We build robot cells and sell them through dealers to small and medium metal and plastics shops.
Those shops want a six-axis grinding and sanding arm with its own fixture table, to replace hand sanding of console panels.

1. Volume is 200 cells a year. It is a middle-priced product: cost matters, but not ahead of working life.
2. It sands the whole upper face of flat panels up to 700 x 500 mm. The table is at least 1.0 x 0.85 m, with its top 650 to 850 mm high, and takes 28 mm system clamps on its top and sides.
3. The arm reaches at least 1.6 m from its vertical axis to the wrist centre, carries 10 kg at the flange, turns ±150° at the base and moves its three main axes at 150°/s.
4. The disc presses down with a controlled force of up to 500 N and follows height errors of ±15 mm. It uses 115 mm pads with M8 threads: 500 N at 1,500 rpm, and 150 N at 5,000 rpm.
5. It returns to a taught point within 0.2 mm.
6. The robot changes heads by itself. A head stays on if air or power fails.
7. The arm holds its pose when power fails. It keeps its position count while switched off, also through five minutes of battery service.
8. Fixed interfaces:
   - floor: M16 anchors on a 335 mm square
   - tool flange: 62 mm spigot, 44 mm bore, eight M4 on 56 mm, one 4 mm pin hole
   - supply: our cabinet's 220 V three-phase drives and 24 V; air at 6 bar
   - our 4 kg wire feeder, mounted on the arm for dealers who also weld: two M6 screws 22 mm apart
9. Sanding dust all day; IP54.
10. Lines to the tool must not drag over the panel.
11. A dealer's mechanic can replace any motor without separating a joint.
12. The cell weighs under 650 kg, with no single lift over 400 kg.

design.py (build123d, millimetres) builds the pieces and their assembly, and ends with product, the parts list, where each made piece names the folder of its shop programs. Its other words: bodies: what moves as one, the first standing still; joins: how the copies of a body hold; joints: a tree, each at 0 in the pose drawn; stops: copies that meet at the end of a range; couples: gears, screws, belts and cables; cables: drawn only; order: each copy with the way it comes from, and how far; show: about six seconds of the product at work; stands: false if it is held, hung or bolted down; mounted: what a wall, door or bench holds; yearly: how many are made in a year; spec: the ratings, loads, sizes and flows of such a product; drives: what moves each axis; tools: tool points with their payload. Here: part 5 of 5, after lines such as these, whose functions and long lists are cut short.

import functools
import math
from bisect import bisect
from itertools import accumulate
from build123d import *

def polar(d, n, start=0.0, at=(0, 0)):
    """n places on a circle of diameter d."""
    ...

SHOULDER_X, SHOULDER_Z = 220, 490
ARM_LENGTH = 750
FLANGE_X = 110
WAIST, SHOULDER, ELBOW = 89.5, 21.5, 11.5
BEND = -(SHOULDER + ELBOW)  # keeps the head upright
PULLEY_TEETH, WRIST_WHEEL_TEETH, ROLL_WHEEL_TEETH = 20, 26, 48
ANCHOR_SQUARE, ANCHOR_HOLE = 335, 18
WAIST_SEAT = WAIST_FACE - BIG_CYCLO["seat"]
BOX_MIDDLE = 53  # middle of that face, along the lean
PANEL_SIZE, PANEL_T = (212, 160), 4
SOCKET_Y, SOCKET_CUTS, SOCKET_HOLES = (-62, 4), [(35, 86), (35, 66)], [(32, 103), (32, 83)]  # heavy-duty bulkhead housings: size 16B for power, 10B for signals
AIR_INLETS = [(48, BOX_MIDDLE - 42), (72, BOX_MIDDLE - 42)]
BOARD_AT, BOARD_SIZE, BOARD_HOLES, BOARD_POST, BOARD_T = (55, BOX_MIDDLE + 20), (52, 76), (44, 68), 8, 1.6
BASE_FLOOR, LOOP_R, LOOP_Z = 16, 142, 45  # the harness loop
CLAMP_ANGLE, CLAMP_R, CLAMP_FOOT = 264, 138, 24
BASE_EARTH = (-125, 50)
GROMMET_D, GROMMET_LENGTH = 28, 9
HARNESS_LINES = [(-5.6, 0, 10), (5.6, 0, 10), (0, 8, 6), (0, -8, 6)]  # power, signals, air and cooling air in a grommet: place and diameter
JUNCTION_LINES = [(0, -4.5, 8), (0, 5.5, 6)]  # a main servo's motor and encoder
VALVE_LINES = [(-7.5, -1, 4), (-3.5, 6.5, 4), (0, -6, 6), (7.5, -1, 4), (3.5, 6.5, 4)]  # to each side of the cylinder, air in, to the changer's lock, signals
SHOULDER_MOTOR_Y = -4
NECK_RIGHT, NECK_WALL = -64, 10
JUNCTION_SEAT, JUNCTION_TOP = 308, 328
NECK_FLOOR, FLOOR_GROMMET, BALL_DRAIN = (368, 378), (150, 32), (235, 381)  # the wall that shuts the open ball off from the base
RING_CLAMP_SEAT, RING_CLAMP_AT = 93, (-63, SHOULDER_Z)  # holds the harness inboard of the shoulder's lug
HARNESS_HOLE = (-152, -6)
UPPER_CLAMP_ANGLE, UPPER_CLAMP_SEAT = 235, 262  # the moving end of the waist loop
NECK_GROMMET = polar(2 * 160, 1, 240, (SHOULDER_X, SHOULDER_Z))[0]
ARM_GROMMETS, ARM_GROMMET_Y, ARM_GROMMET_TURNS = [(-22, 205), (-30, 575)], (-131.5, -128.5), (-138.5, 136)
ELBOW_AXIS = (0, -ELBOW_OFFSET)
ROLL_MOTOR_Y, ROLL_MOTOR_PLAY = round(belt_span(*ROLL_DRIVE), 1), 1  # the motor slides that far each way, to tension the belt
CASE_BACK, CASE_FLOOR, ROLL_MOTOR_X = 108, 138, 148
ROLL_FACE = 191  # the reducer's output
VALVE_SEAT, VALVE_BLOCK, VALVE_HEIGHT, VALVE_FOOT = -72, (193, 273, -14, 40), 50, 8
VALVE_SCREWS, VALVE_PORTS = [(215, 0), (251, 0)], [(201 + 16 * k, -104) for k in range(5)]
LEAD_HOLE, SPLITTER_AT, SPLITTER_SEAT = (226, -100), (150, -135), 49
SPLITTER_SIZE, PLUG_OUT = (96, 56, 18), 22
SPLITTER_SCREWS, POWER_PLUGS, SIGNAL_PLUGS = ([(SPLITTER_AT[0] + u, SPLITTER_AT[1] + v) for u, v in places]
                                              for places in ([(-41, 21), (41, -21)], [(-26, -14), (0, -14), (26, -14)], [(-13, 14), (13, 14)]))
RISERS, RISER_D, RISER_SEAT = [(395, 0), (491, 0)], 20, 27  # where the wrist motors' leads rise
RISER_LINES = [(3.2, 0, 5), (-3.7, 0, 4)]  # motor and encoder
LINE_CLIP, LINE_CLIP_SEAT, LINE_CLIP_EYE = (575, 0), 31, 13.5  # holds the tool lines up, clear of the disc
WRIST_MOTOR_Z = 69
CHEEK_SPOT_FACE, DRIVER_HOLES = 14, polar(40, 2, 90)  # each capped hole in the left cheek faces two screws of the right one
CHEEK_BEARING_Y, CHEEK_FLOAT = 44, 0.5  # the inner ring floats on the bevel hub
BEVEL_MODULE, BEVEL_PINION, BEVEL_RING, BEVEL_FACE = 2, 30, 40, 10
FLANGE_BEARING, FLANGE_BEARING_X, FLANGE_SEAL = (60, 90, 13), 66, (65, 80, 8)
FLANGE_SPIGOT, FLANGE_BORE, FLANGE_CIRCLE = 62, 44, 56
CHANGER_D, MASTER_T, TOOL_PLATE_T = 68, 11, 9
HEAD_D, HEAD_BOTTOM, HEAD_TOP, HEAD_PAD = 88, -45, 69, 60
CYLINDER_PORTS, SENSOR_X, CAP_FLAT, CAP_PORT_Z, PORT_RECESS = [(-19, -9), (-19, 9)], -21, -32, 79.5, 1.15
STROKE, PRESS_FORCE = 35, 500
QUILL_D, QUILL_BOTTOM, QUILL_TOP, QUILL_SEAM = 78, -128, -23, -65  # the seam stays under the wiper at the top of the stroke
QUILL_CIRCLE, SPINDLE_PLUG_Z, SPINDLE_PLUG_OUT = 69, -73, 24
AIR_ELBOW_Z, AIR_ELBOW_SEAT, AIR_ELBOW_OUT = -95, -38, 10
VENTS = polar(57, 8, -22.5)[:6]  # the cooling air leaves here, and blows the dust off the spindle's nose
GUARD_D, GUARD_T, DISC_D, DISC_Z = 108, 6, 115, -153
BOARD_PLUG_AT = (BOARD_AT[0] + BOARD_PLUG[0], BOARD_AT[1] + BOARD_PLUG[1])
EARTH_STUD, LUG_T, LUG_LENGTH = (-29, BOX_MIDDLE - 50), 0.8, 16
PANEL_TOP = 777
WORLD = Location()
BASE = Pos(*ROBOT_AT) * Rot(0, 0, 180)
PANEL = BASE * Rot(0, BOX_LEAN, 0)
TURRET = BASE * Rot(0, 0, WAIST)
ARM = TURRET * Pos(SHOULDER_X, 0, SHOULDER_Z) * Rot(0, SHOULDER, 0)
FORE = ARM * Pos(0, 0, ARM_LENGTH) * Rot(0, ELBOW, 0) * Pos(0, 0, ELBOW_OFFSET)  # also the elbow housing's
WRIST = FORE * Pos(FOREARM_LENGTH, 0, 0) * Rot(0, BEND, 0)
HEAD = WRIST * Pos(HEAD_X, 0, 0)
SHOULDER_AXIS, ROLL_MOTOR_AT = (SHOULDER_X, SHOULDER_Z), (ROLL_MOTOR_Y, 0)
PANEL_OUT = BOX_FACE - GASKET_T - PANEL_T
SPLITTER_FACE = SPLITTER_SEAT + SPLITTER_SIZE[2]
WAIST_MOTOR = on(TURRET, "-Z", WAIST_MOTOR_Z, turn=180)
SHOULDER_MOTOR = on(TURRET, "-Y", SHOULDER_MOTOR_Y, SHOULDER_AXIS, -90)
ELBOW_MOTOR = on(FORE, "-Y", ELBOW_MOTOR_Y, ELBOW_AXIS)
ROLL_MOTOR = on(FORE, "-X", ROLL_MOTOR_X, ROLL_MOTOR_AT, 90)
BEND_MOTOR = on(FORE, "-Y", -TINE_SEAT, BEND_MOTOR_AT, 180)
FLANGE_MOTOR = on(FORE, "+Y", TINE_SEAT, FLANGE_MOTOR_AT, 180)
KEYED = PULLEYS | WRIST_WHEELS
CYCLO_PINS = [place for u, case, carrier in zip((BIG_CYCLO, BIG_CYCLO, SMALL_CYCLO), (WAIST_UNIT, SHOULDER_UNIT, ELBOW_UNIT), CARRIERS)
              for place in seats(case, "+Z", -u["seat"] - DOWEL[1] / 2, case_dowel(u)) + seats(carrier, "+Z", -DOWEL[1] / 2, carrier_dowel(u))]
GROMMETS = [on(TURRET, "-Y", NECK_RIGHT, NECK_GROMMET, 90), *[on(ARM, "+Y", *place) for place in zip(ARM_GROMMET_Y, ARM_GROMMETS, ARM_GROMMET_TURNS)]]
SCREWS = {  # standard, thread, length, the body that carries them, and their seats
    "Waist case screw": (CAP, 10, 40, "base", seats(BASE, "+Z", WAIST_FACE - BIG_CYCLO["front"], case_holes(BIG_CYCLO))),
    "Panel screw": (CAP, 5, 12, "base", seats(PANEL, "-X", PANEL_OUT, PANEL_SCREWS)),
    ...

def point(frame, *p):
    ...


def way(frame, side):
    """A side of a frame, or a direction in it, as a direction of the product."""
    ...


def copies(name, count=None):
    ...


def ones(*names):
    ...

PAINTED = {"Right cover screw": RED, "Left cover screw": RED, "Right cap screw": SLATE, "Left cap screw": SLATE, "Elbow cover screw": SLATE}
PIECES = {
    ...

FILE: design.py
    **{name: {"bought": f"{standard} M{m}x{length}", **({"finish": PAINTED[name]} if name in PAINTED else {})} for name, (standard, m, length, _, _) in SCREWS.items()},
}


def servo_case(name, k=1):
    return [f"{name} servo {part}-{k}" for part in ("stator", "brake", "encoder")]


BODIES = {
    "base": [],
    "turret": ones("Turret", "Main reducer carrier", "Junction box", "Eye bolt", "Screw plug", "Shoulder buffer-1", "Shoulder buffer-2", "Main reducer case-2", "Main O-ring-2", "Grommet-1", "Harness clamp-2", "Harness clamp-3",
                   "Grease plug-1", "Waist O-ring", "Diamond pin-2", "Diamond pin-3") + copies("Junction grommet", 2) + copies("Main motor O-ring", 2) + servo_case("Main") + servo_case("Main", 2),
    "lower arm": ones("Lower arm", "Main reducer carrier-2", "Elbow reducer carrier", "Grommet-2", "Grommet-3", "Grease plug-3", "Grease plug-4", "Diamond pin-4", "Diamond pin-6") + copies("Hose clip", 2) + copies("Carrier O-ring", 2),
    "elbow housing": ones("Elbow housing", "Elbow reducer case", "Elbow O-ring", "Elbow cover", "Elbow buffer", "Valve grommet", "Splitter", "Screw plug-2", "Screw plug-3", "Grease plug-2", "Breather-1",
                          "Wire feeder", "Roll reducer housing", "Gear cover", "Guide tube", "Roll bearing outer", "Roll seal", "Valve block", "Elbow gasket", "Elbow motor O-ring", "Nut ring", "Roll belt", "Diamond pin-5")
    + servo_case("Elbow") + servo_case("Roll") + copies("Cover pin", 2) + copies("Motor plug", 3) + copies("Encoder plug", 2) + copies("Feeder roll", 2) + copies("Feeder knob", 2),
    "forearm": ones("Forearm", "Roll reducer output", "Roll shaft", "Roll bearing inner", "Bend reducer housing", "Flange reducer housing", "Right side cover", "Left side cover", "Bend belt", "Flange belt", "Tube seal", "Tube bush")
    + servo_case("Wrist") + servo_case("Wrist", 2) + copies("Motor plate", 2) + copies("Side gasket", 2) + copies("Cap gasket", 2) + copies("Wrist cap", 2) + copies("Riser grommet", 2) + ones("Line clip", "Diamond pin-7", "Diamond pin-8"),
    "wrist": ones("Wrist body", "Bend reducer output", "Cheek bearing outer", "Flange bearing outer", "Bearing retainer", "Flange seal", "Diamond pin-9", "Drain plug-2", "Drain plug-3") + copies("Sealing cap", 2),
    "tool flange": ones("Flange sleeve", "Sleeve key", "Bevel ring", "Snap ring", "Tail O-ring", "Flange bearing inner", "Changer master", "Changer tool plate", "Head housing", "Ball guide", "Wiper",
                        "Breather-2", "Head cap", "Cylinder barrel", "Flange pin") + copies("Small diamond pin", 2) + copies("Hose barb", 2) + copies("Port O-ring", 2),
    "quill": ones("Quill", "Ram", "Cylinder rod", "Spindle plug", "Air elbow", "Spindle body", "Guard ring"),
    "disc": ones("Spindle shaft", "Backing pad", "Abrasive disc"),
    "waist rotor": ones("Main servo rotor", "Waist input gear"), "shoulder rotor": ones("Main servo rotor-2", "Shoulder input gear"), "elbow rotor": ones("Elbow servo rotor", "Elbow input gear"),
    "roll input": ones("Roll wave generator", "Roll wheel"), "roll rotor": ones("Roll servo rotor", "Pulley-3", "Pulley set screw-3"),
    "bend rotor": ones("Wrist servo rotor", "Pulley", "Pulley set screw"), "bend input": ones("Bend wave generator", "Wrist wheel-1", "Pulley set screw-4"),
    "flange rotor": ones("Wrist servo rotor-2", "Pulley-2", "Pulley set screw-2"), "flange input": ones("Flange wave generator", "Wrist wheel-2", "Pulley set screw-5"),
    "bevel shaft": ones("Flange reducer output", "Bevel hub", "Bevel shim", "Bevel pinion", "Cheek bearing inner"),
}
for group, (_, _, _, carrier, _) in SCREWS.items():
    BODIES[carrier] += copies(group)


def hinge(name, parent, child, frame, side, at=(0, 0, 0), limits=None, pose=0):
    return {"name": name, "type": "hinge", "on": parent, "moves": child, "at": point(frame, *at), "axis": way(frame, side), **({"range": [v - pose for v in limits]} if limits else {})}


JOINTS = [
    hinge("waist", "base", "turret", BASE, "+Z", (0, 0, WAIST_SEAT), (-167, 167), WAIST),
    hinge("shoulder", "turret", "lower arm", ARM, "+Y", (0, -72, 0), (-90, 155), SHOULDER),
    hinge("elbow", "lower arm", "elbow housing", ARM, "+Y", (0, -72, ARM_LENGTH), (-155, 80), ELBOW),
    hinge("roll", "elbow housing", "forearm", FORE, "+X", (ROLL_FACE - 15, 0, 0), (-190, 190)),
    hinge("bend", "forearm", "wrist", WRIST, "+Y", (0, 0, 0), (-105, 130), BEND),
    hinge("flange", "wrist", "tool flange", WRIST, "+X", (FLANGE_BEARING_X + 6, 0, 0), (-210, 210)),
    {"name": "press", "type": "slide", "on": "tool flange", "moves": "quill", "at": point(HEAD, 0, 0, 0), "axis": way(HEAD, "-Z"), "range": [-STROKE / 2, STROKE / 2]},
    hinge("spindle", "quill", "disc", HEAD, "-Z", (0, 0, -90)),
    hinge("waist motor", "turret", "waist rotor", WAIST_MOTOR, "+Z"), hinge("shoulder motor", "turret", "shoulder rotor", SHOULDER_MOTOR, "-Z"),
    hinge("elbow motor", "elbow housing", "elbow rotor", ELBOW_MOTOR, "+Z"),
    hinge("roll generator", "elbow housing", "roll input", FORE, "+X", (ROLL_MOTOR_X, 0, 0)), hinge("roll motor", "elbow housing", "roll rotor", ROLL_MOTOR, "-Z"),
    hinge("bend generator", "forearm", "bend input", WRIST, "+Y", (0, -75, 0)), hinge("bend motor", "forearm", "bend rotor", BEND_MOTOR, "-Z"),
    hinge("bevel", "wrist", "bevel shaft", WRIST, "+Y", (0, CHEEK_BEARING_Y + 5, 0)),
    hinge("flange generator", "forearm", "flange input", WRIST, "+Y", (0, 75, 0)), hinge("flange motor", "forearm", "flange rotor", FLANGE_MOTOR, "+Z"),
]


def couple(follows, drive, ratio, follower, driver, **more):
    return {"follows": follows, "drive": drive, "ratio": ratio, "between": ones(follower, driver), **more}


COUPLES = [
    couple("waist motor", "waist", 120, "Waist input gear", "Main reducer carrier-1", unit=True),
    couple("shoulder motor", "shoulder", 121, "Shoulder input gear", "Main reducer carrier-2", unit=True),
    couple("elbow motor", "elbow", 164, "Elbow input gear", "Elbow reducer carrier", unit=True),
    couple("roll generator", "roll", -50, "Roll wave generator", "Roll reducer output", unit=True),
    couple("roll motor", "roll generator", ROLL_WHEEL_TEETH / PULLEY_TEETH, "Pulley-3", "Roll wheel", belt="Roll belt-1"),
    couple("bend generator", "bend", -120, "Bend wave generator", "Bend reducer output", unit=True),
    couple("bend motor", "bend generator", WRIST_WHEEL_TEETH / PULLEY_TEETH, "Pulley-1", "Wrist wheel-1", belt="Bend belt-1"),
    couple("bevel", "flange", -BEVEL_RING / BEVEL_PINION, "Bevel pinion", "Bevel ring"),
    couple("flange generator", "bevel", -30, "Flange wave generator", "Flange reducer output", unit=True),  # it follows axis 5 too, which the controller allows for
    couple("flange motor", "flange generator", WRIST_WHEEL_TEETH / PULLEY_TEETH, "Pulley-2", "Wrist wheel-2", belt="Flange belt-1"),
]


def drive(joint, servo, k, rated, peak, speed, **more):
    return {"joint": joint, "by": [f"{servo} servo stator-{k}", f"{servo} servo rotor-{k}"], "rated": rated, "peak": peak, "speed": speed, "brake": True, **more}


# Motor torque x ratio x efficiency (0.8 cycloidal, 0.65 to 0.7 strain wave), held under the reducer's own rating.
# The disc lying flat takes 0.35 x 500 N x 35.7 mm = 6.2 N m, and on its rim 9.4.
DRIVES = [
    drive("waist", "Main", 1, 1100, 2750, 169), drive("shoulder", "Main", 2, 1110, 2770, 169), drive("elbow", "Elbow", 1, 410, 1020, 169),
    drive("roll", "Roll", 1, 140, 280, 301), drive("bend", "Wrist", 1, 128, 215, 220), drive("flange", "Wrist", 2, 42, 66, 743, **{"with": "bend"}),
    {"joint": "press", "by": ones("Cylinder barrel", "Cylinder rod"), "rated": PRESS_FORCE, "peak": 630, "speed": 100},
    {"joint": "spindle", "by": ones("Spindle body", "Spindle shaft"), "rated": 7.4, "peak": 15.6, "speed": 30000},
]

JOINS = [ones(a, b) + [how] for how, pairs in {
    "weld": [(n, "Table top") for n in copies("Long side", 2) + copies("Short side", 2) + copies("Table rib", 2) + copies("Leg spigot", 4) + copies("Parking plate", 2)] + list(zip(copies("Leg", 4), copies("Foot", 4))),  # MAG fillets
    "press": [("Guide tube", "Gear cover"), ("Roll bearing outer", "Elbow housing"), ("Roll seal", "Elbow housing"),
              ("Cheek bearing outer", "Wrist body"), *[(n, "Wrist body") for n in copies("Sealing cap", 2)], ("Flange bearing inner", "Flange sleeve"), ("Bevel ring", "Flange sleeve"),
              ("Flange seal", "Bearing retainer"), ("Junction grommet", "Junction box"), ("Valve grommet", "Elbow housing"), ("Junction grommet-2", "Turret"), ("Tube seal", "Roll shaft"), ("Tube bush", "Roll shaft"),
              *[(n, "Forearm") for n in copies("Riser grommet", 2)], *[(n, "Elbow housing") for n in copies("Cover pin", 2)], *zip(copies("Small diamond pin", 2), ("Flange sleeve", "Head housing")),
              *zip(copies("Grommet", 3), ("Turret", "Lower arm", "Lower arm")), ("Flange pin", "Head housing"),
              *zip(copies("Parking pin", 4), ("Parking plate-1", "Parking plate-1", "Parking plate-2", "Parking plate-2")),
              *zip(copies("Diamond pin", 9), ("Base", "Main reducer carrier-1", "Turret", "Main reducer carrier-2", "Elbow housing", "Elbow reducer carrier", "Roll shaft", "Roll shaft", "Wrist body"))],
    "glue": [("Ball guide", "Head housing"), ("Supercapacitor", "Battery board")],  # retaining compound, as a press fit would close the race; the capacitor is soldered
    "snap": [("Snap ring", "Flange sleeve"), ("Wiper", "Head housing")],
    "rests": [("Workpiece", "Table top")],  # in use the customer's dogs hold it in the table's holes
}.items() for a, b in pairs]


def put(frame, side, travel, *names):
    return {"put": [n if n[0] == "@" else ones(n)[0] for n in names], "from": way(frame, side), "travel": travel}


def first(*names):
    return {"put": ones(*names)}


def drive_in(name, travel=None):
    """A set of screws, all along the axis of the first."""
    _, _, length, _, places = SCREWS[name]
    return put(places[0], "+Z", travel or length + 10, *copies(name))


def servo_unit(name, k=1):
    return servo_case(name, k) + [f"{name} servo rotor-{k}"]


def cyclo_unit(joint, name, k=1):
    return [f"{name} {part}-{k}" for part in ("reducer case", "reducer carrier", "O-ring")] + [f"{joint} input gear"]


def pinned_reducer(joint, name, k, pin):
    """The carrier's pin is pressed in on the bench, with the anvil under the carrier itself."""
    return {"group": f"{joint.lower()} reducer", "steps": [first(*cyclo_unit(joint, name, k)), put(CYCLO_PINS[pin - 1], "+Z", 20, f"Diamond pin-{pin}")]}


def wave_unit(name):
    return [f"{name} {part}" for part in ("reducer housing", "reducer output", "wave generator")]


def pulley_steps(name, side):
    return [put(FORE, side, 40, name), put(KEYED[name], "+X", 15, f"Pulley set screw-{list(KEYED).index(name) + 1}")]


def wrist_drive(name, k, side):
    """The motor's own leads go ahead of it, through its window and down its riser."""
    return [{"group": f"{name} motor", "steps": [first(*servo_unit("Wrist", k)), put(FORE, side, 40, f"Motor plate-{k}"), drive_in(f"{name} motor screw", 130), *pulley_steps(f"Pulley-{k}", side)]},
            put(FORE, side, 170, f"@{name} motor"), drive_in(f"{name} plate screw", 40), {"put": [f"{name} belt-1"], "in_place": "wound"}]  # the endless belt is laid on slack, then tensioned


def cap_steps():
    """Each sealing cap goes in through the middle of the cheek bearing, and then across to its hole."""
    return [{"put": [name], "path": [[round(v, 3) for v in (WRIST * Pos(*move)).position - WRIST.position] for move in ((0, 8, 0), (-x, 0, -z), (0, 100, 0))]}
            for name, (x, z) in zip(copies("Sealing cap", 2), DRIVER_HOLES)]


def side_cover_steps(name, k, side):
    return [put(FORE, side, 20, f"Side gasket-{k}"), put(FORE, side, 20, f"{name} side cover"), drive_in(f"{name} cover screw"),
            put(FORE, side, 20, f"Cap gasket-{k}"), put(FORE, side, 20, f"Wrist cap-{k}"), drive_in(f"{name} cap screw")]


ORDER = [
    first("Base"), put(BASE, "+Z", 60, "Buffer", "Diamond pin-1"), put(BASE, "-X", 30, "Drain plug-1"), put(BASE, "+Z", 260, "Harness clamp"), drive_in("Clamp screw", 260),
    put(BASE, "+Z", 260, "Earth lock washer-2"), put(BASE, "+Z", 260, "Earth lug-2"), drive_in("Base earth screw", 260),
    {"group": "battery board", "steps": [first("Battery board"), put(PANEL, "+X", 15, "Supercapacitor")]},
    {"group": "connector panel", "steps": [
        first("Connector plate"), put(PANEL, "-X", 30, "Power socket", "Socket"), drive_in("Socket screw", 35), drive_in("Earth screw"), put(PANEL, "-X", 30, *copies("Air inlet", 2)), put(PANEL, "+X", 20, *copies("Inlet nut", 2)),
        *[put(PANEL, "+X", 15, name) for name in ("Earth lock washer", "Earth lug", "Earth nut")], put(PANEL, "+X", 15, *copies("Board post", 4)), put(PANEL, "+X", 20, "@battery board"), drive_in("Board screw")]},
    put(PANEL, "-X", 20, "Connector gasket"), put(PANEL, "-X", 50, "@connector panel"), drive_in("Panel screw"),
    pinned_reducer("Waist", "Main", 1, 2), put(BASE, "+Z", 100, "@waist reducer"), drive_in("Waist case screw", 60), put(BASE, "+Z", 20, "Waist O-ring"),
    {"group": "turret", "steps": [first("Turret"), put(TURRET, "-Z", 70, "Harness clamp-2"), drive_in("Upper clamp screw", 70), put(TURRET, "-Y", 140, "Grease plug-1"), put(TURRET, "-Z", 160, "Junction grommet-2")]},
    put(BASE, "+Z", 160, "@turret"), drive_in("Waist carrier screw", 380), put(BASE, "+Z", 30, "Main motor O-ring-1"), put(BASE, "+Z", 350, *servo_unit("Main")), drive_in("Waist motor screw", 320),
    put(BASE, "+Z", 40, "Junction box"), drive_in("Junction screw", 45), put(BASE, "+Z", 20, "Junction grommet"), put(TURRET, "-Y", 40, "Eye bolt"), put(BASE, "+Z", 25, "Screw plug"), put(TURRET, "-Y", 70, "Shoulder buffer-1", "Shoulder buffer-2", "Grommet-1"),
    put(TURRET, "-Y", 60, "Harness clamp-3", "Diamond pin-3"), drive_in("Ring clamp screw"), put(TURRET, "+Y", 110, "Main motor O-ring-2"),
    pinned_reducer("Shoulder", "Main", 2, 4), put(TURRET, "-Y", 120, "@shoulder reducer"), drive_in("Shoulder case screw", 70), put(TURRET, "+Y", 170, *servo_unit("Main", 2)), drive_in("Shoulder motor screw", 240),
    put(ARM, "-Y", 20, "Carrier O-ring-1"),
    put(ARM, "-Y", 60, "Lower arm"), drive_in("Shoulder carrier screw", 170), put(ARM, "-Y", 90, *copies("Hose clip", 2), "Grease plug-3", "Grease plug-4"), drive_in("Clip screw", 90), put(ARM, "+Y", 20, "Grommet-2", "Grommet-3"),
    {"group": "roll shaft", "steps": [first("Roll shaft"), put(FORE, "-X", 20, "Tube seal"), put(FORE, "+X", 40, "Tube bush", "Diamond pin-7", "Diamond pin-8")]},
    {"group": "roll output", "steps": [first(*wave_unit("Roll")), put(FORE, "+X", 20, "@roll shaft"), drive_in("Shaft screw", 180)]},
    {"group": "roll motor", "steps": [first(*servo_unit("Roll")), *pulley_steps("Pulley-3", "-X")]},
    {"group": "gear cover", "steps": [first("Gear cover"), put(FORE, "+X", 20, "Guide tube")]},
    pinned_reducer("Elbow", "Elbow", 1, 6),
    {"group": "elbow", "steps": [
        first("Elbow housing"), put(FORE, "+X", 50, "Roll bearing inner", "Roll bearing outer"),
        put(FORE, "-Y", 50, "Diamond pin-5"), put(FORE, "-Y", 100, "@elbow reducer"), drive_in("Elbow case screw", 60), put(FORE, "-Y", 20, "Carrier O-ring-2"),
        put(FORE, "+Y", 80, "Elbow motor O-ring"), put(FORE, "+Y", 120, *servo_unit("Elbow")), drive_in("Elbow motor screw", 180),
        put(FORE, "-Y", 110, "Elbow buffer"), put(FORE, "-X", 20, "Grease plug-2"), put(FORE, "+Y", 30, "Valve grommet", "Breather-1", "Splitter"), drive_in("Splitter screw"), put(FORE, "-X", 440, "@roll output"), drive_in("Roll case screw", 90),
        put(FORE, "+X", 30, "Roll seal"), put(FORE, "-X", 40, "Roll wheel"), drive_in("Wheel screw", 40),
        put(FORE, "+X", 60, "@roll motor"), put(FORE, "-X", 50, "Nut ring"), drive_in("Roll motor screw", 170), {"put": ["Roll belt-1"], "in_place": "wound"}, put(FORE, "-X", 20, *copies("Cover pin", 2)),
        put(FORE, "-X", 270, "@gear cover"), drive_in("Gear cover screw"),
        put(FORE, "-Y", 110, "Valve block"), drive_in("Valve screw", 110), put(FORE, "+Y", 20, *copies("Motor plug", 3), *copies("Encoder plug", 2)), put(FORE, "+Z", 30, "Screw plug-2", "Screw plug-3")]},
    put(FORE, "+Y", 60, "@elbow"), drive_in("Elbow carrier screw", 130),
    put(FORE, "+X", 30, "Forearm"), drive_in("Hub screw", 580), put(FORE, "-Z", 50, *copies("Riser grommet", 2), "Line clip"),
    {"group": "wrist body", "steps": [first("Wrist body"), put(WRIST, "+Y", 30, "Cheek bearing inner", "Cheek bearing outer"), put(WRIST, "+Z", 20, "Drain plug-2"), put(WRIST, "-Z", 20, "Drain plug-3")]},
    put(FORE, "+X", 180, "@wrist body"), put(FORE, "-Y", 60, "Diamond pin-9"),  # pressed through the right tine, with the anvil through the left one
    {"group": "bend reducer", "steps": [first(*wave_unit("Bend")), *pulley_steps("Wrist wheel-1", "-Y")]},
    put(FORE, "-Y", 70, "@bend reducer"), drive_in("Bend case screw", 50), drive_in("Cheek screw", 180), *cap_steps(),
    {"group": "flange reducer", "steps": [first(*wave_unit("Flange")), *pulley_steps("Wrist wheel-2", "+Y"), *[put(FORE, "-Y", 20, name) for name in ("Bevel hub", "Bevel shim", "Bevel pinion")], drive_in("Pinion screw")]},
    put(FORE, "+Y", 90, "@flange reducer"), drive_in("Flange case screw", 50),
    {"group": "sleeve", "steps": [first("Flange sleeve"), put(WRIST, "-X", 80, "Flange bearing inner", "Flange bearing outer"), put(WRIST, "+Y", 30, "Sleeve key"), put(WRIST, "-X", 70, "Bevel ring"),
                                  put(WRIST, "-X", 20, "Snap ring"), put(WRIST, "-X", 20, "Tail O-ring"), put(WRIST, "+X", 20, "Small diamond pin-1")]},
    put(WRIST, "+X", 90, "@sleeve"), put(WRIST, "+X", 50, "Bearing retainer"), drive_in("Retainer screw", 45), put(WRIST, "+X", 30, "Flange seal"),
    *wrist_drive("Bend", 1, "-Y"), *wrist_drive("Flange", 2, "+Y"), *side_cover_steps("Right", 1, "-Y"), *side_cover_steps("Left", 2, "+Y"),
    put(FORE, "-Y", 20, "Elbow gasket"), put(FORE, "-Y", 20, "Elbow cover"), drive_in("Elbow cover screw"),
    put(FORE, "+Z", 60, "Wire feeder", *copies("Feeder roll", 2), *copies("Feeder knob", 2)), drive_in("Feeder screw", 160),
    put(WRIST, "+X", 20, "Changer master"), drive_in("Master screw"),
    {"group": "cylinder", "steps": [first("Head cap"), put(HEAD, "-X", 25, *copies("Hose barb", 2)), put(HEAD, "-Z", 10, *copies("Port O-ring", 2)), put(HEAD, "-Z", 20, "Cylinder barrel", "Cylinder rod"), drive_in("Cylinder screw")]},
    {"group": "spindle", "steps": [first("Spindle body", "Spindle shaft"), put(HEAD, "-Z", 20, "Guard ring"), drive_in("Spindle screw")]},
    {"group": "quill", "steps": [first("Quill"), put(HEAD, "+Z", 20, "Ram"), drive_in("Ram screw", 120)]},
    {"group": "head", "steps": [
        first("Head housing"), put(HEAD, "-Z", 110, "Ball guide"), put(HEAD, "-Z", 15, "Wiper"), put(HEAD, "-X", 20, "Flange pin", "Small diamond pin-2"),
        put(HEAD, "-X", 20, "Changer tool plate"), drive_in("Tool plate screw"), put(HEAD, "-Z", 110, "@quill"), put(HEAD, "+Y", 25, "Breather-2"),
        put(HEAD, "+Z", 110, "@cylinder"), drive_in("Head cap screw"), drive_in("Rod screw", 140), put(HEAD, "-Z", 110, "@spindle"), drive_in("Guard screw"), put(HEAD, "-Y", 25, "Air elbow", "Spindle plug"),
        put(HEAD, "-Z", 30, "Backing pad", "Abrasive disc")]},
    put(WRIST, "+X", 30, "@head"),
    *[{"group": f"leg {k}", "steps": [first(f"Foot-{k}"), put(WORLD, "+Z", 20, f"Leg-{k}")]} for k in range(1, 5)],
    {"group": "table", "steps": [
        first("Table top"), put(WORLD, "-Z", 20, *copies("Leg spigot", 4)), put(WORLD, "-Z", 20, *copies("Table rib", 2)), put(WORLD, "-Z", 20, *copies("Long side", 2)), put(WORLD, "-Z", 200, *copies("Short side", 2)),
        put(WORLD, "+X", 20, *copies("Parking plate", 2)), put(WORLD, "+Z", 40, *copies("Parking pin", 4)),
        *[put(WORLD, "-Z", 240, f"@leg {k}") for k in range(1, 5)], *[put(place, "+Z", 30, name) for name, place in zip(copies("Leg screw"), SCREWS["Leg screw"][4])]]},
    put(WORLD, "-Y", 300, "@table"), put(WORLD, "-Y", 400, "Workpiece"),
]


# ---------------------------------------------------------------- Cables and hoses
def via(body, frame, *corners):
    return [(body, (frame * Pos(*p)).position) for p in corners]


def round_waist(body, frame, *corners):
    """Corners (angle, z) in the ring-shaped room round axis 1."""
    return via(body, frame, *[(*polar(2 * LOOP_R, 1, a)[0], z) for a, z in corners])


def beside(corners, offset):
    """A way that runs parallel to another; offset is its place at the first corner."""
    ways, out = [(b - a).normalized() for (_, a), (_, b) in zip(corners, corners[1:])], []
    for (body, p), before, after in zip(corners, ways[:1] + ways, ways + ways[-1:]):
        mitre = before + after
        offset = offset - before * (offset.dot(mitre) / before.dot(mitre))
        out.append((body, p + offset))
    return out


def cable(d, finish, corners):
    """Straight from corner to corner, with each bend as wide as its legs allow, up to 6 diameters."""
    spots = [p for _, p in corners]
    ways = [(b - a).normalized() for a, b in zip(spots, spots[1:])]
    needs = [0, *(math.tan(math.radians(a.get_angle(b)) / 2) for a, b in zip(ways, ways[1:])), 0]
    room = [(b - a).length / max(m + n, 1e-6) for a, b, m, n in zip(spots, spots[1:], needs, needs[1:])]
    through = [(corners[0][0], spots[0], ways[0])]
    for (body, p), before, after, need, *fits in zip(corners[1:], ways, ways[1:], needs[1:], room, room[1:]):
        r = min(6 * d, *fits)
        middle = p + (after - before).normalized() * r * (math.hypot(1, need) - 1) if need > 1e-3 else p
        through += [(body, p - before * r * need, before), (body, middle, (before + after).normalized()), (body, p + after * r * need, after)]
    through.append((corners[-1][0], spots[-1], ways[-1]))
    kept = through[:1]
    for stop in through[1:-1]:
        if min((stop[1] - kept[-1][1]).length, (stop[1] - spots[-1]).length) > d:
            kept.append(stop)
    return {"d": d, "finish": finish, "through": [[body, [round(v, 2) for v in p], [round(v, 4) for v in w]] for body, p, w in kept + through[-1:]]}


def shift(frame, *offset):
    return (frame * Pos(*offset)).position - frame.position


LEAD, HOSE, EARTH = "black rubber", "#2f3a4a plastic", "#7a9a20 plastic"
ON_TURRET, ON_ARM, ON_ELBOW, ON_FOREARM, ON_FLANGE = (functools.partial(via, *pair) for pair in (("turret", TURRET), ("lower arm", ARM), ("elbow housing", FORE), ("forearm", FORE), ("tool flange", WRIST)))
SOCKET_BACK, LUG_EYE = PANEL_OUT + 16, PANEL_OUT + PANEL_T + LUG_T + 2.6

# The waist loop lies on the base's floor, turns up and comes back under the turret: it rolls as axis 1 turns
WAIST_LOOP = (via("base", BASE, (-215, -22, 70), (-150, -40, 48)) + round_waist("base", BASE, *[(CLAMP_ANGLE + a, LOOP_Z) for a in (-42, -14, 14, 44, 74, 104, 134)], (422, 62), (442, 135))
              + round_waist("turret", TURRET, (332, 212), (305, 231), (277, 233), *[(UPPER_CLAMP_ANGLE + a, UPPER_CLAMP_SEAT + BASE_FLOOR - LOOP_Z) for a in (14, -14)]))
UNDER_TURRET = round_waist("turret", TURRET, (192, 233), (160, 236), (130, 250), (100, 262), (70, 264), (42, 264))


def from_socket(k, y, z, offset, loop):
    return via("base", PANEL, *[(x, SOCKET_Y[k] + y, BOX_MIDDLE + z) for x in (SOCKET_BACK, SOCKET_BACK + 45)]) + beside(loop, shift(BASE, 0, *offset))


def through_junction(k):
    return ON_TURRET(*[(HARNESS_HOLE[0], HARNESS_HOLE[1] + JUNCTION_LINES[k][1], z) for z in (240, JUNCTION_TOP + 20)])


def about(axis, *corners):
    """Corners (angle, radius, y) round an axis that lies along Y."""
    return [(x, y, z) for a, r, y in corners for x, z in polar(2 * r, 1, a, axis)]


NECK_X, NECK_Z = NECK_GROMMET
(LOW_X, LOW_Z), (HIGH_X, HIGH_Z) = ARM_GROMMETS
LOW_Y, HIGH_Y = ARM_GROMMET_Y
DOWN_THE_NECK = ON_TURRET((NECK_X, NECK_RIGHT - 2, NECK_Z), (NECK_X, 0, NECK_Z), (138, 36, 268))
# Out of the neck, round the stop bolt, inboard of the lug's track and through the clamp, up inside the lower arm and round the back of the elbow;
# the slack of axes 2 and 3 lies in two loops on the arm's inner side
RING_EYE = (RING_CLAMP_SEAT - LOOP_Z + BASE_FLOOR, RING_CLAMP_AT[0])
UP_THE_ARM = (ON_TURRET((NECK_X, NECK_RIGHT - 2, NECK_Z), (NECK_X, -106, NECK_Z), (78, -100, 347), (44, -88, 385), (50, -67, 432), *[(*RING_EYE, SHOULDER_Z + z) for z in (-22, 22)],
                        *about(SHOULDER_AXIS, (150, 150, -63), (128, 148, -63)))
              + ON_ARM((-94, -64, 140), (-100, -116, 385), (-8, -118, 385), (LOW_X, LOW_Y + 42, LOW_Z + 70),
                       *[(LOW_X, LOW_Y + y, LOW_Z) for y in (42, 2, -GROMMET_LENGTH, -52)], *[(HIGH_X, HIGH_Y + y, HIGH_Z) for y in (-50, -GROMMET_LENGTH, 2, 42)],
                       (HIGH_X, HIGH_Y + 42, HIGH_Z - 55), (-6, -116, 430), (-104, -114, 430), (-98, -62, 670))
              + ON_ELBOW(*about(ELBOW_AXIS, (188, 110, -36), (158, 110, -6), (128, 112, 26), (96, 112, 58)), (50, 62, -135)))


def up_the_arm(k, finish, head, tail):
    """One of the four lines that serve the elbow and all beyond it."""
    u, v, d = HARNESS_LINES[k]
    offset = shift(GROMMETS[0], u, v, 0)
    return cable(d, finish, head + beside(DOWN_THE_NECK, offset)[:0:-1] + beside(UP_THE_ARM, offset) + tail)


SPLIT_X, SPLIT_Z = SPLITTER_AT
SPLIT_Y, SPLIT_BACK, SPLIT_FRONT, SPLIT_BOTTOM = SPLITTER_FACE - 8, SPLIT_X - SPLITTER_SIZE[0] / 2, SPLIT_X + SPLITTER_SIZE[0] / 2, SPLIT_Z - SPLITTER_SIZE[1] / 2
# From the splitter into the guide tube, where the leads twist with axis 4
THROUGH_ROLL = ON_ELBOW((92, 78, -87), (52, 46, -56), (52, 0, 0), (140, 0, 0)) + ON_FOREARM((355, 0, 0))
# The tool lines go on through their clip and arch between the fork's tines, above the disc's reach at the end of axis 5
CLIP_EYE_Z, TOOL_LINES_Z = LINE_CLIP_SEAT - LINE_CLIP_EYE, -6
THROUGH_WRIST = (ON_FOREARM((355, 0, TOOL_LINES_Z), (500, 0, TOOL_LINES_Z), *[(LINE_CLIP[0] + x, 0, CLIP_EYE_Z) for x in (-18, 16)], (630, 0, 44), (700, -4, 40), (770, -4, 6))
                 + via("wrist", WRIST, (-5, -4, 0), (30, 0, 0)) + ON_FLANGE((65, 0, 0)))
TO_VALVES = ON_ELBOW((LEAD_HOLE[0], 56, LEAD_HOLE[1]), (LEAD_HOLE[0], 0, LEAD_HOLE[1]), (232, -44, -66))


def through_roll(y, z):
    return beside(THROUGH_ROLL[::-1], shift(FORE, 0, y, z))[::-1]


def to_wrist_motor(riser, line, plug, offset, *tail):
    """A wrist motor's own lead, from its plug through the guide tube and up its riser."""
    u, _, d = RISER_LINES[line]
    x = RISERS[riser][0] + u
    return cable(d, LEAD, from_plug(plug) + through_roll(*offset) + ON_FOREARM((x, 0, offset[1]), (x, 0, RISER_SEAT - 2), *[(x + ahead, y, z) for ahead, y, z in tail]))

def tool_line(y, z):
    """One of the five lines that run on to the tool changer; y and z are its place in their bundle."""
    return through_roll(y, TOOL_LINES_Z + z) + beside(THROUGH_WRIST, shift(FORE, 0, y, z))[1:] + ON_FLANGE(*[(x, *(15 * v / math.hypot(y, z) for v in (y, z))) for x in (95, FLANGE_X)])


def from_plug(at):
    return ON_ELBOW(*[(at[0], SPLITTER_FACE + PLUG_OUT, z) for z in (at[1] + 13, -88)])


def from_valve(k, *outside):
    u, v, _ = VALVE_LINES[k]
    return ON_ELBOW(*[(*VALVE_PORTS[k], z) for z in (VALVE_BLOCK[2] - 5, -48)]) + beside(TO_VALVES, shift(FORE, u, 0, -v))[::-1] + ON_ELBOW((LEAD_HOLE[0] + u, outside[0][1], LEAD_HOLE[1] - v), *outside)


def from_inlet(k, offset):
    return via("base", PANEL, *[(x, *AIR_INLETS[k]) for x in (SOCKET_BACK, SOCKET_BACK + 45)]) + beside(WAIST_LOOP + UNDER_TURRET, shift(BASE, 0, *offset))


def through_floor(k, top):
    return ON_TURRET(*[(FLOOR_GROMMET[0], FLOOR_GROMMET[1] + JUNCTION_LINES[k][1], z) for z in (280, top)])


PLATE_X = -49  # the ports on the changer's tool plate


def changer_rim(y, up=1):
    return PLATE_X, y, up * math.sqrt(CHANGER_D ** 2 / 4 - y * y)


# Rails, all from the controller's cabinet, which has the breaker, the drives with their overload trips, and the stop buttons that drop the drives' contactor and the brakes' 24 V:
#   220 V three-phase from six servo drives, by the power socket (16 A a pin, 39 of 40 used): waist and shoulder 12 A (32 A for 3 s) on 2.5 mm2 and doubled pins,
#     elbow 5 A (15 A) on 1 mm2, roll 3.8 A (11.4 A) on 0.75 mm2, bend and flange 2.8 A (8.4 A) on 0.5 mm2
#   220 V three-phase, 4.4 A (9.2 A) from the spindle drive, by the power socket, on 0.75 mm2, through the tool changer
#   Earth, by the power socket: a lead each to the connector plate and the base, and a core in each motor's lead, which earths the link that the motor is screwed to
#   24 V, 3.5 A, by the power socket: one switched output a brake (0.9, 0.9, 0.5, 0.3, 0.3, 0.3 A), two cores in each motor lead
#   5 V, 1 A, by the smaller signal socket: six encoders, each on an RS-485 pair to its drive; 3.6 V from the battery board keeps their turn counts
#   24 V, 1 A, by the signal socket: the two pressure valves (0 to 10 V in, pressure out), the changer's release valve and lock sensor, and the head's travel sensor
#   Air, 6 bar, from inlet 1 to the valves, which feed the two sides of the head's cylinder and the changer's lock, and exhaust through the breather
#   Cooling air, 200 l/min, switched with the spindle, from inlet 2 straight to the head: it takes the spindle's 180 W away at a rise of 45 K
#   The feeder is not connected while the robot grinds
# Each lead is a bundle of thin-wall ETFE cores in a sleeve; the keyed plugs on the four outside servos aren't drawn
CABLES = [
    cable(8, LEAD, from_socket(0, -8, 22, (0, 7.6), WAIST_LOOP) + through_junction(0) + ON_TURRET((-152, -10, 420), (-125, 0, 458), (-76, 0, 458))),  # waist motor and brake
    cable(6, LEAD, from_socket(1, 0, 22, (7.5, 8.3), WAIST_LOOP) + through_junction(1) + ON_TURRET((-150, 8, 500), (-110, 0, 543), (-55.5, 0, 543))),  # waist encoder
    cable(8, LEAD, from_socket(0, -8, -18, (0, -7.6), WAIST_LOOP + UNDER_TURRET) + through_floor(0, 412) + ON_TURRET((220, 34, 419), (220, SHOULDER_MOTOR_Y + 100.5, 419))),  # shoulder motor and brake
    cable(6, LEAD, from_socket(1, 0, -20, (7.5, -8.3), WAIST_LOOP + UNDER_TURRET) + through_floor(1, 404) + ON_TURRET((192, 45, 414), (194, 140, 412), *[(220, SHOULDER_MOTOR_Y + 198, z) for z in (408, 434.7)])),  # shoulder encoder
    up_the_arm(0, LEAD, from_socket(0, 6, 0, (-5.2, 0), WAIST_LOOP + UNDER_TURRET), ON_ELBOW((SPLIT_BACK, SPLIT_Y, SPLIT_Z + 7))),  # power for axes 3 to 6 and the spindle
    up_the_arm(1, LEAD, from_socket(1, -4, 0, (5.2, 0), WAIST_LOOP + UNDER_TURRET), ON_ELBOW((SPLIT_BACK, SPLIT_Y, SPLIT_Z - 7))),  # their encoders, the valves and the sensor
    up_the_arm(2, HOSE, from_inlet(0, (-7.5, -8.3)), from_valve(2, (150, 106, -98), (100, 104, -118))[::-1]),  # air supply
    up_the_arm(3, HOSE, from_inlet(1, (-7.5, 8.3)), ON_ELBOW((88, 84, -135), (92, 84, -87)) + tool_line(3.1, 0.7)[1:]),  # cooling air
    cable(4, LEAD, via("base", PANEL, (PANEL_OUT + PANEL_T + BOARD_POST + BOARD_T, *BOARD_PLUG_AT), (-295, *BOARD_PLUG_AT), (-295, 6, BOX_MIDDLE + 12), (SOCKET_BACK, 6, BOX_MIDDLE + 12))),  # battery to the encoders
    cable(4, EARTH, via("base", PANEL, *[(x, EARTH_STUD[0], EARTH_STUD[1] + z) for x, z in ((LUG_EYE, LUG_LENGTH), (LUG_EYE, 40), (-305, 40))], (-305, -54, BOX_MIDDLE - 28), (SOCKET_BACK, -54, BOX_MIDDLE - 28))),  # earth of the plate
    cable(4, EARTH, via("base", BASE, *[(BASE_EARTH[0] - x, BASE_EARTH[1], BASE_FLOOR + LUG_T + 2.6) for x in (LUG_LENGTH, LUG_LENGTH + 10)], (-185, 45, 36))
          + via("base", PANEL, *[(x, -42, BOX_MIDDLE - 28) for x in (-290, SOCKET_BACK)])),  # earth of the base
    cable(7, LEAD, ON_ELBOW((SPLIT_X - 8, SPLIT_Y, SPLIT_BOTTOM), (SPLIT_X - 8, SPLIT_Y, -195), (95, 64, -240), (46.8, 64, -240))),  # elbow motor and brake
    cable(5, LEAD, ON_ELBOW((SPLIT_X + 8, SPLIT_Y, SPLIT_BOTTOM), (SPLIT_X + 8, SPLIT_Y, -195), (90, 122.5, -240), (46.8, 122.5, -240))),  # elbow encoder
    cable(6, LEAD, ON_ELBOW((SPLIT_FRONT, SPLIT_Y, SPLIT_Z - 8), (256, SPLIT_Y, SPLIT_Z - 8), (256, 90, -100), (232, ROLL_MOTOR_Y, -62), (232, ROLL_MOTOR_Y, -35.1))),  # roll motor and brake
    cable(4, LEAD, ON_ELBOW((SPLIT_FRONT, SPLIT_Y, SPLIT_Z - 16), (264, SPLIT_Y, SPLIT_Z - 16), (286, ROLL_MOTOR_Y, -62), (286, ROLL_MOTOR_Y, -35.1))),  # roll encoder
    to_wrist_motor(0, 0, POWER_PLUGS[0], (-2.7, 7), (0, 0, WRIST_MOTOR_Z), (15.7, 0, WRIST_MOTOR_Z)),  # bend motor and brake
    to_wrist_motor(0, 1, SIGNAL_PLUGS[0], (1, 11), (0, 0, 52), (3, 44, WRIST_MOTOR_Z), (22.6, 44, WRIST_MOTOR_Z)),  # bend encoder
    to_wrist_motor(1, 0, POWER_PLUGS[1], (8, 4), (0, 0, 40), (4, 0, 61.8)),  # flange motor and brake
    to_wrist_motor(1, 1, SIGNAL_PLUGS[1], (-9, 5), (0, 0, WRIST_MOTOR_Z), (10.5, -38, WRIST_MOTOR_Z)),  # flange encoder
    cable(6, LEAD, from_plug(POWER_PLUGS[2]) + tool_line(-3.1, 0.7)),  # spindle, travel sensor and lock sensor
    cable(4, HOSE, from_valve(0, (150, 70, -92)) + tool_line(2.1, -4.3)),  # cylinder, press side
    cable(4, HOSE, from_valve(1, (150, 74, -98)) + tool_line(-2.1, -4.3)),  # cylinder, lift side
    cable(4, HOSE, from_valve(3, (150, 79, -92)) + tool_line(0, 4.8)),  # release of the changer
    cable(4, LEAD, from_valve(4, (230, 86, SPLIT_Z), (230, SPLIT_Y, SPLIT_Z), (SPLIT_FRONT, SPLIT_Y, SPLIT_Z))),  # valves
    *[cable(4, HOSE, via("tool flange", HEAD, changer_rim(y), (PLATE_X, y, 40), (-61, y, 58), (-61, y, CAP_PORT_Z), (CAP_FLAT - 11, y, CAP_PORT_Z))) for _, y in CYLINDER_PORTS],  # changer to the cap's barbs
    cable(3, LEAD, via("tool flange", HEAD, changer_rim(0), (PLATE_X, 0, 82), (SENSOR_X, 0, 82), (SENSOR_X, 0, HEAD_TOP - 2))),  # changer to the travel sensor
    cable(5, LEAD, via("tool flange", HEAD, changer_rim(-32, -1), (PLATE_X, -58, -20)) + via("quill", HEAD, *[(x, -QUILL_D / 2 - SPINDLE_PLUG_OUT, SPINDLE_PLUG_Z) for x in (-64, -14)])),  # changer to spindle
    cable(6, HOSE, via("tool flange", HEAD, changer_rim(-20, -1), (PLATE_X, -32, -44)) + via("quill", HEAD, (-74, -46, -62), *[(x, AIR_ELBOW_SEAT - AIR_ELBOW_OUT, AIR_ELBOW_Z) for x in (-70, -13)])),  # changer to the air elbow
]

TOUCH = round(point(HEAD, 0, 0, DISC_Z)[2] - PANEL_TOP, 1)  # the quill's travel at which the disc meets the work

product = {
    "name": "Six-axis grinding robot with fixture table",
    "yearly": 200,
    "pieces": PIECES, "bodies": BODIES, "joins": JOINS, "joints": JOINTS, "couples": COUPLES, "drives": DRIVES, "cables": CABLES, "order": ORDER,
    "stops": [{"joint": "press", "at": at, "between": ones("Cylinder rod", "Cylinder barrel")} for at in (-STROKE / 2, STROKE / 2)],
    "tools": [{"on": "Flange sleeve-1", "at": point(WRIST, FLANGE_X, 0, 0), "payload_kg": 10}],
    "stands": False, "mounted": ["Base-1"] + copies("Foot", 4),  # the base is anchored; the table only stands on the floor, by its own weight
    "show": [
        {"move": {"press": TOUCH, "spindle": 720}, "seconds": 0.5},
        {"move": {"waist": 6, "spindle": 1800}, "seconds": 1},
        {"move": {"waist": -4, "spindle": 2880}, "seconds": 1.2},
        {"move": {"waist": 0, "shoulder": -22, "elbow": -6, "bend": 28, "press": -STROKE / 2, "spindle": 3600}, "seconds": 1},
        {"move": {"waist": -35, "roll": 50, "bend": 60, "flange": -60, "spindle": 4320}, "seconds": 1.2},
        {"move": {"waist": 0, "shoulder": -22, "elbow": -6, "roll": 0, "bend": 28, "flange": 0, "spindle": 5040}, "seconds": 1},
        {"move": {"shoulder": 0, "elbow": 0, "bend": 0, "press": 0, "spindle": 5760}, "seconds": 1},
    ],
    "spec": {
        "grams": 594000,
        "volts": 220, "ip": 54,
        "loads": [{"on": "Abrasive disc-1", "newtons": PRESS_FORCE, "way": [0, 0, 1]}],
        "flows": [{"of": "air", "bar": 6, "in": point(HEAD, CAP_FLAT - 9, y, CAP_PORT_Z), "out": point(HEAD, x, y, HEAD_TOP - 5), "bore": 1.8} for x, y in CYLINDER_PORTS]
        + [{"of": "air", "in": point(HEAD, -11, AIR_ELBOW_SEAT - AIR_ELBOW_OUT, AIR_ELBOW_Z), "out": point(HEAD, *VENTS[0], QUILL_BOTTOM - GUARD_T + 1), "bore": 3}],
        "mates": [["Flange sleeve-1", f"PCD {FLANGE_CIRCLE}"], ["Base-1", f"holes {ANCHOR_SQUARE}"]],
    },
}
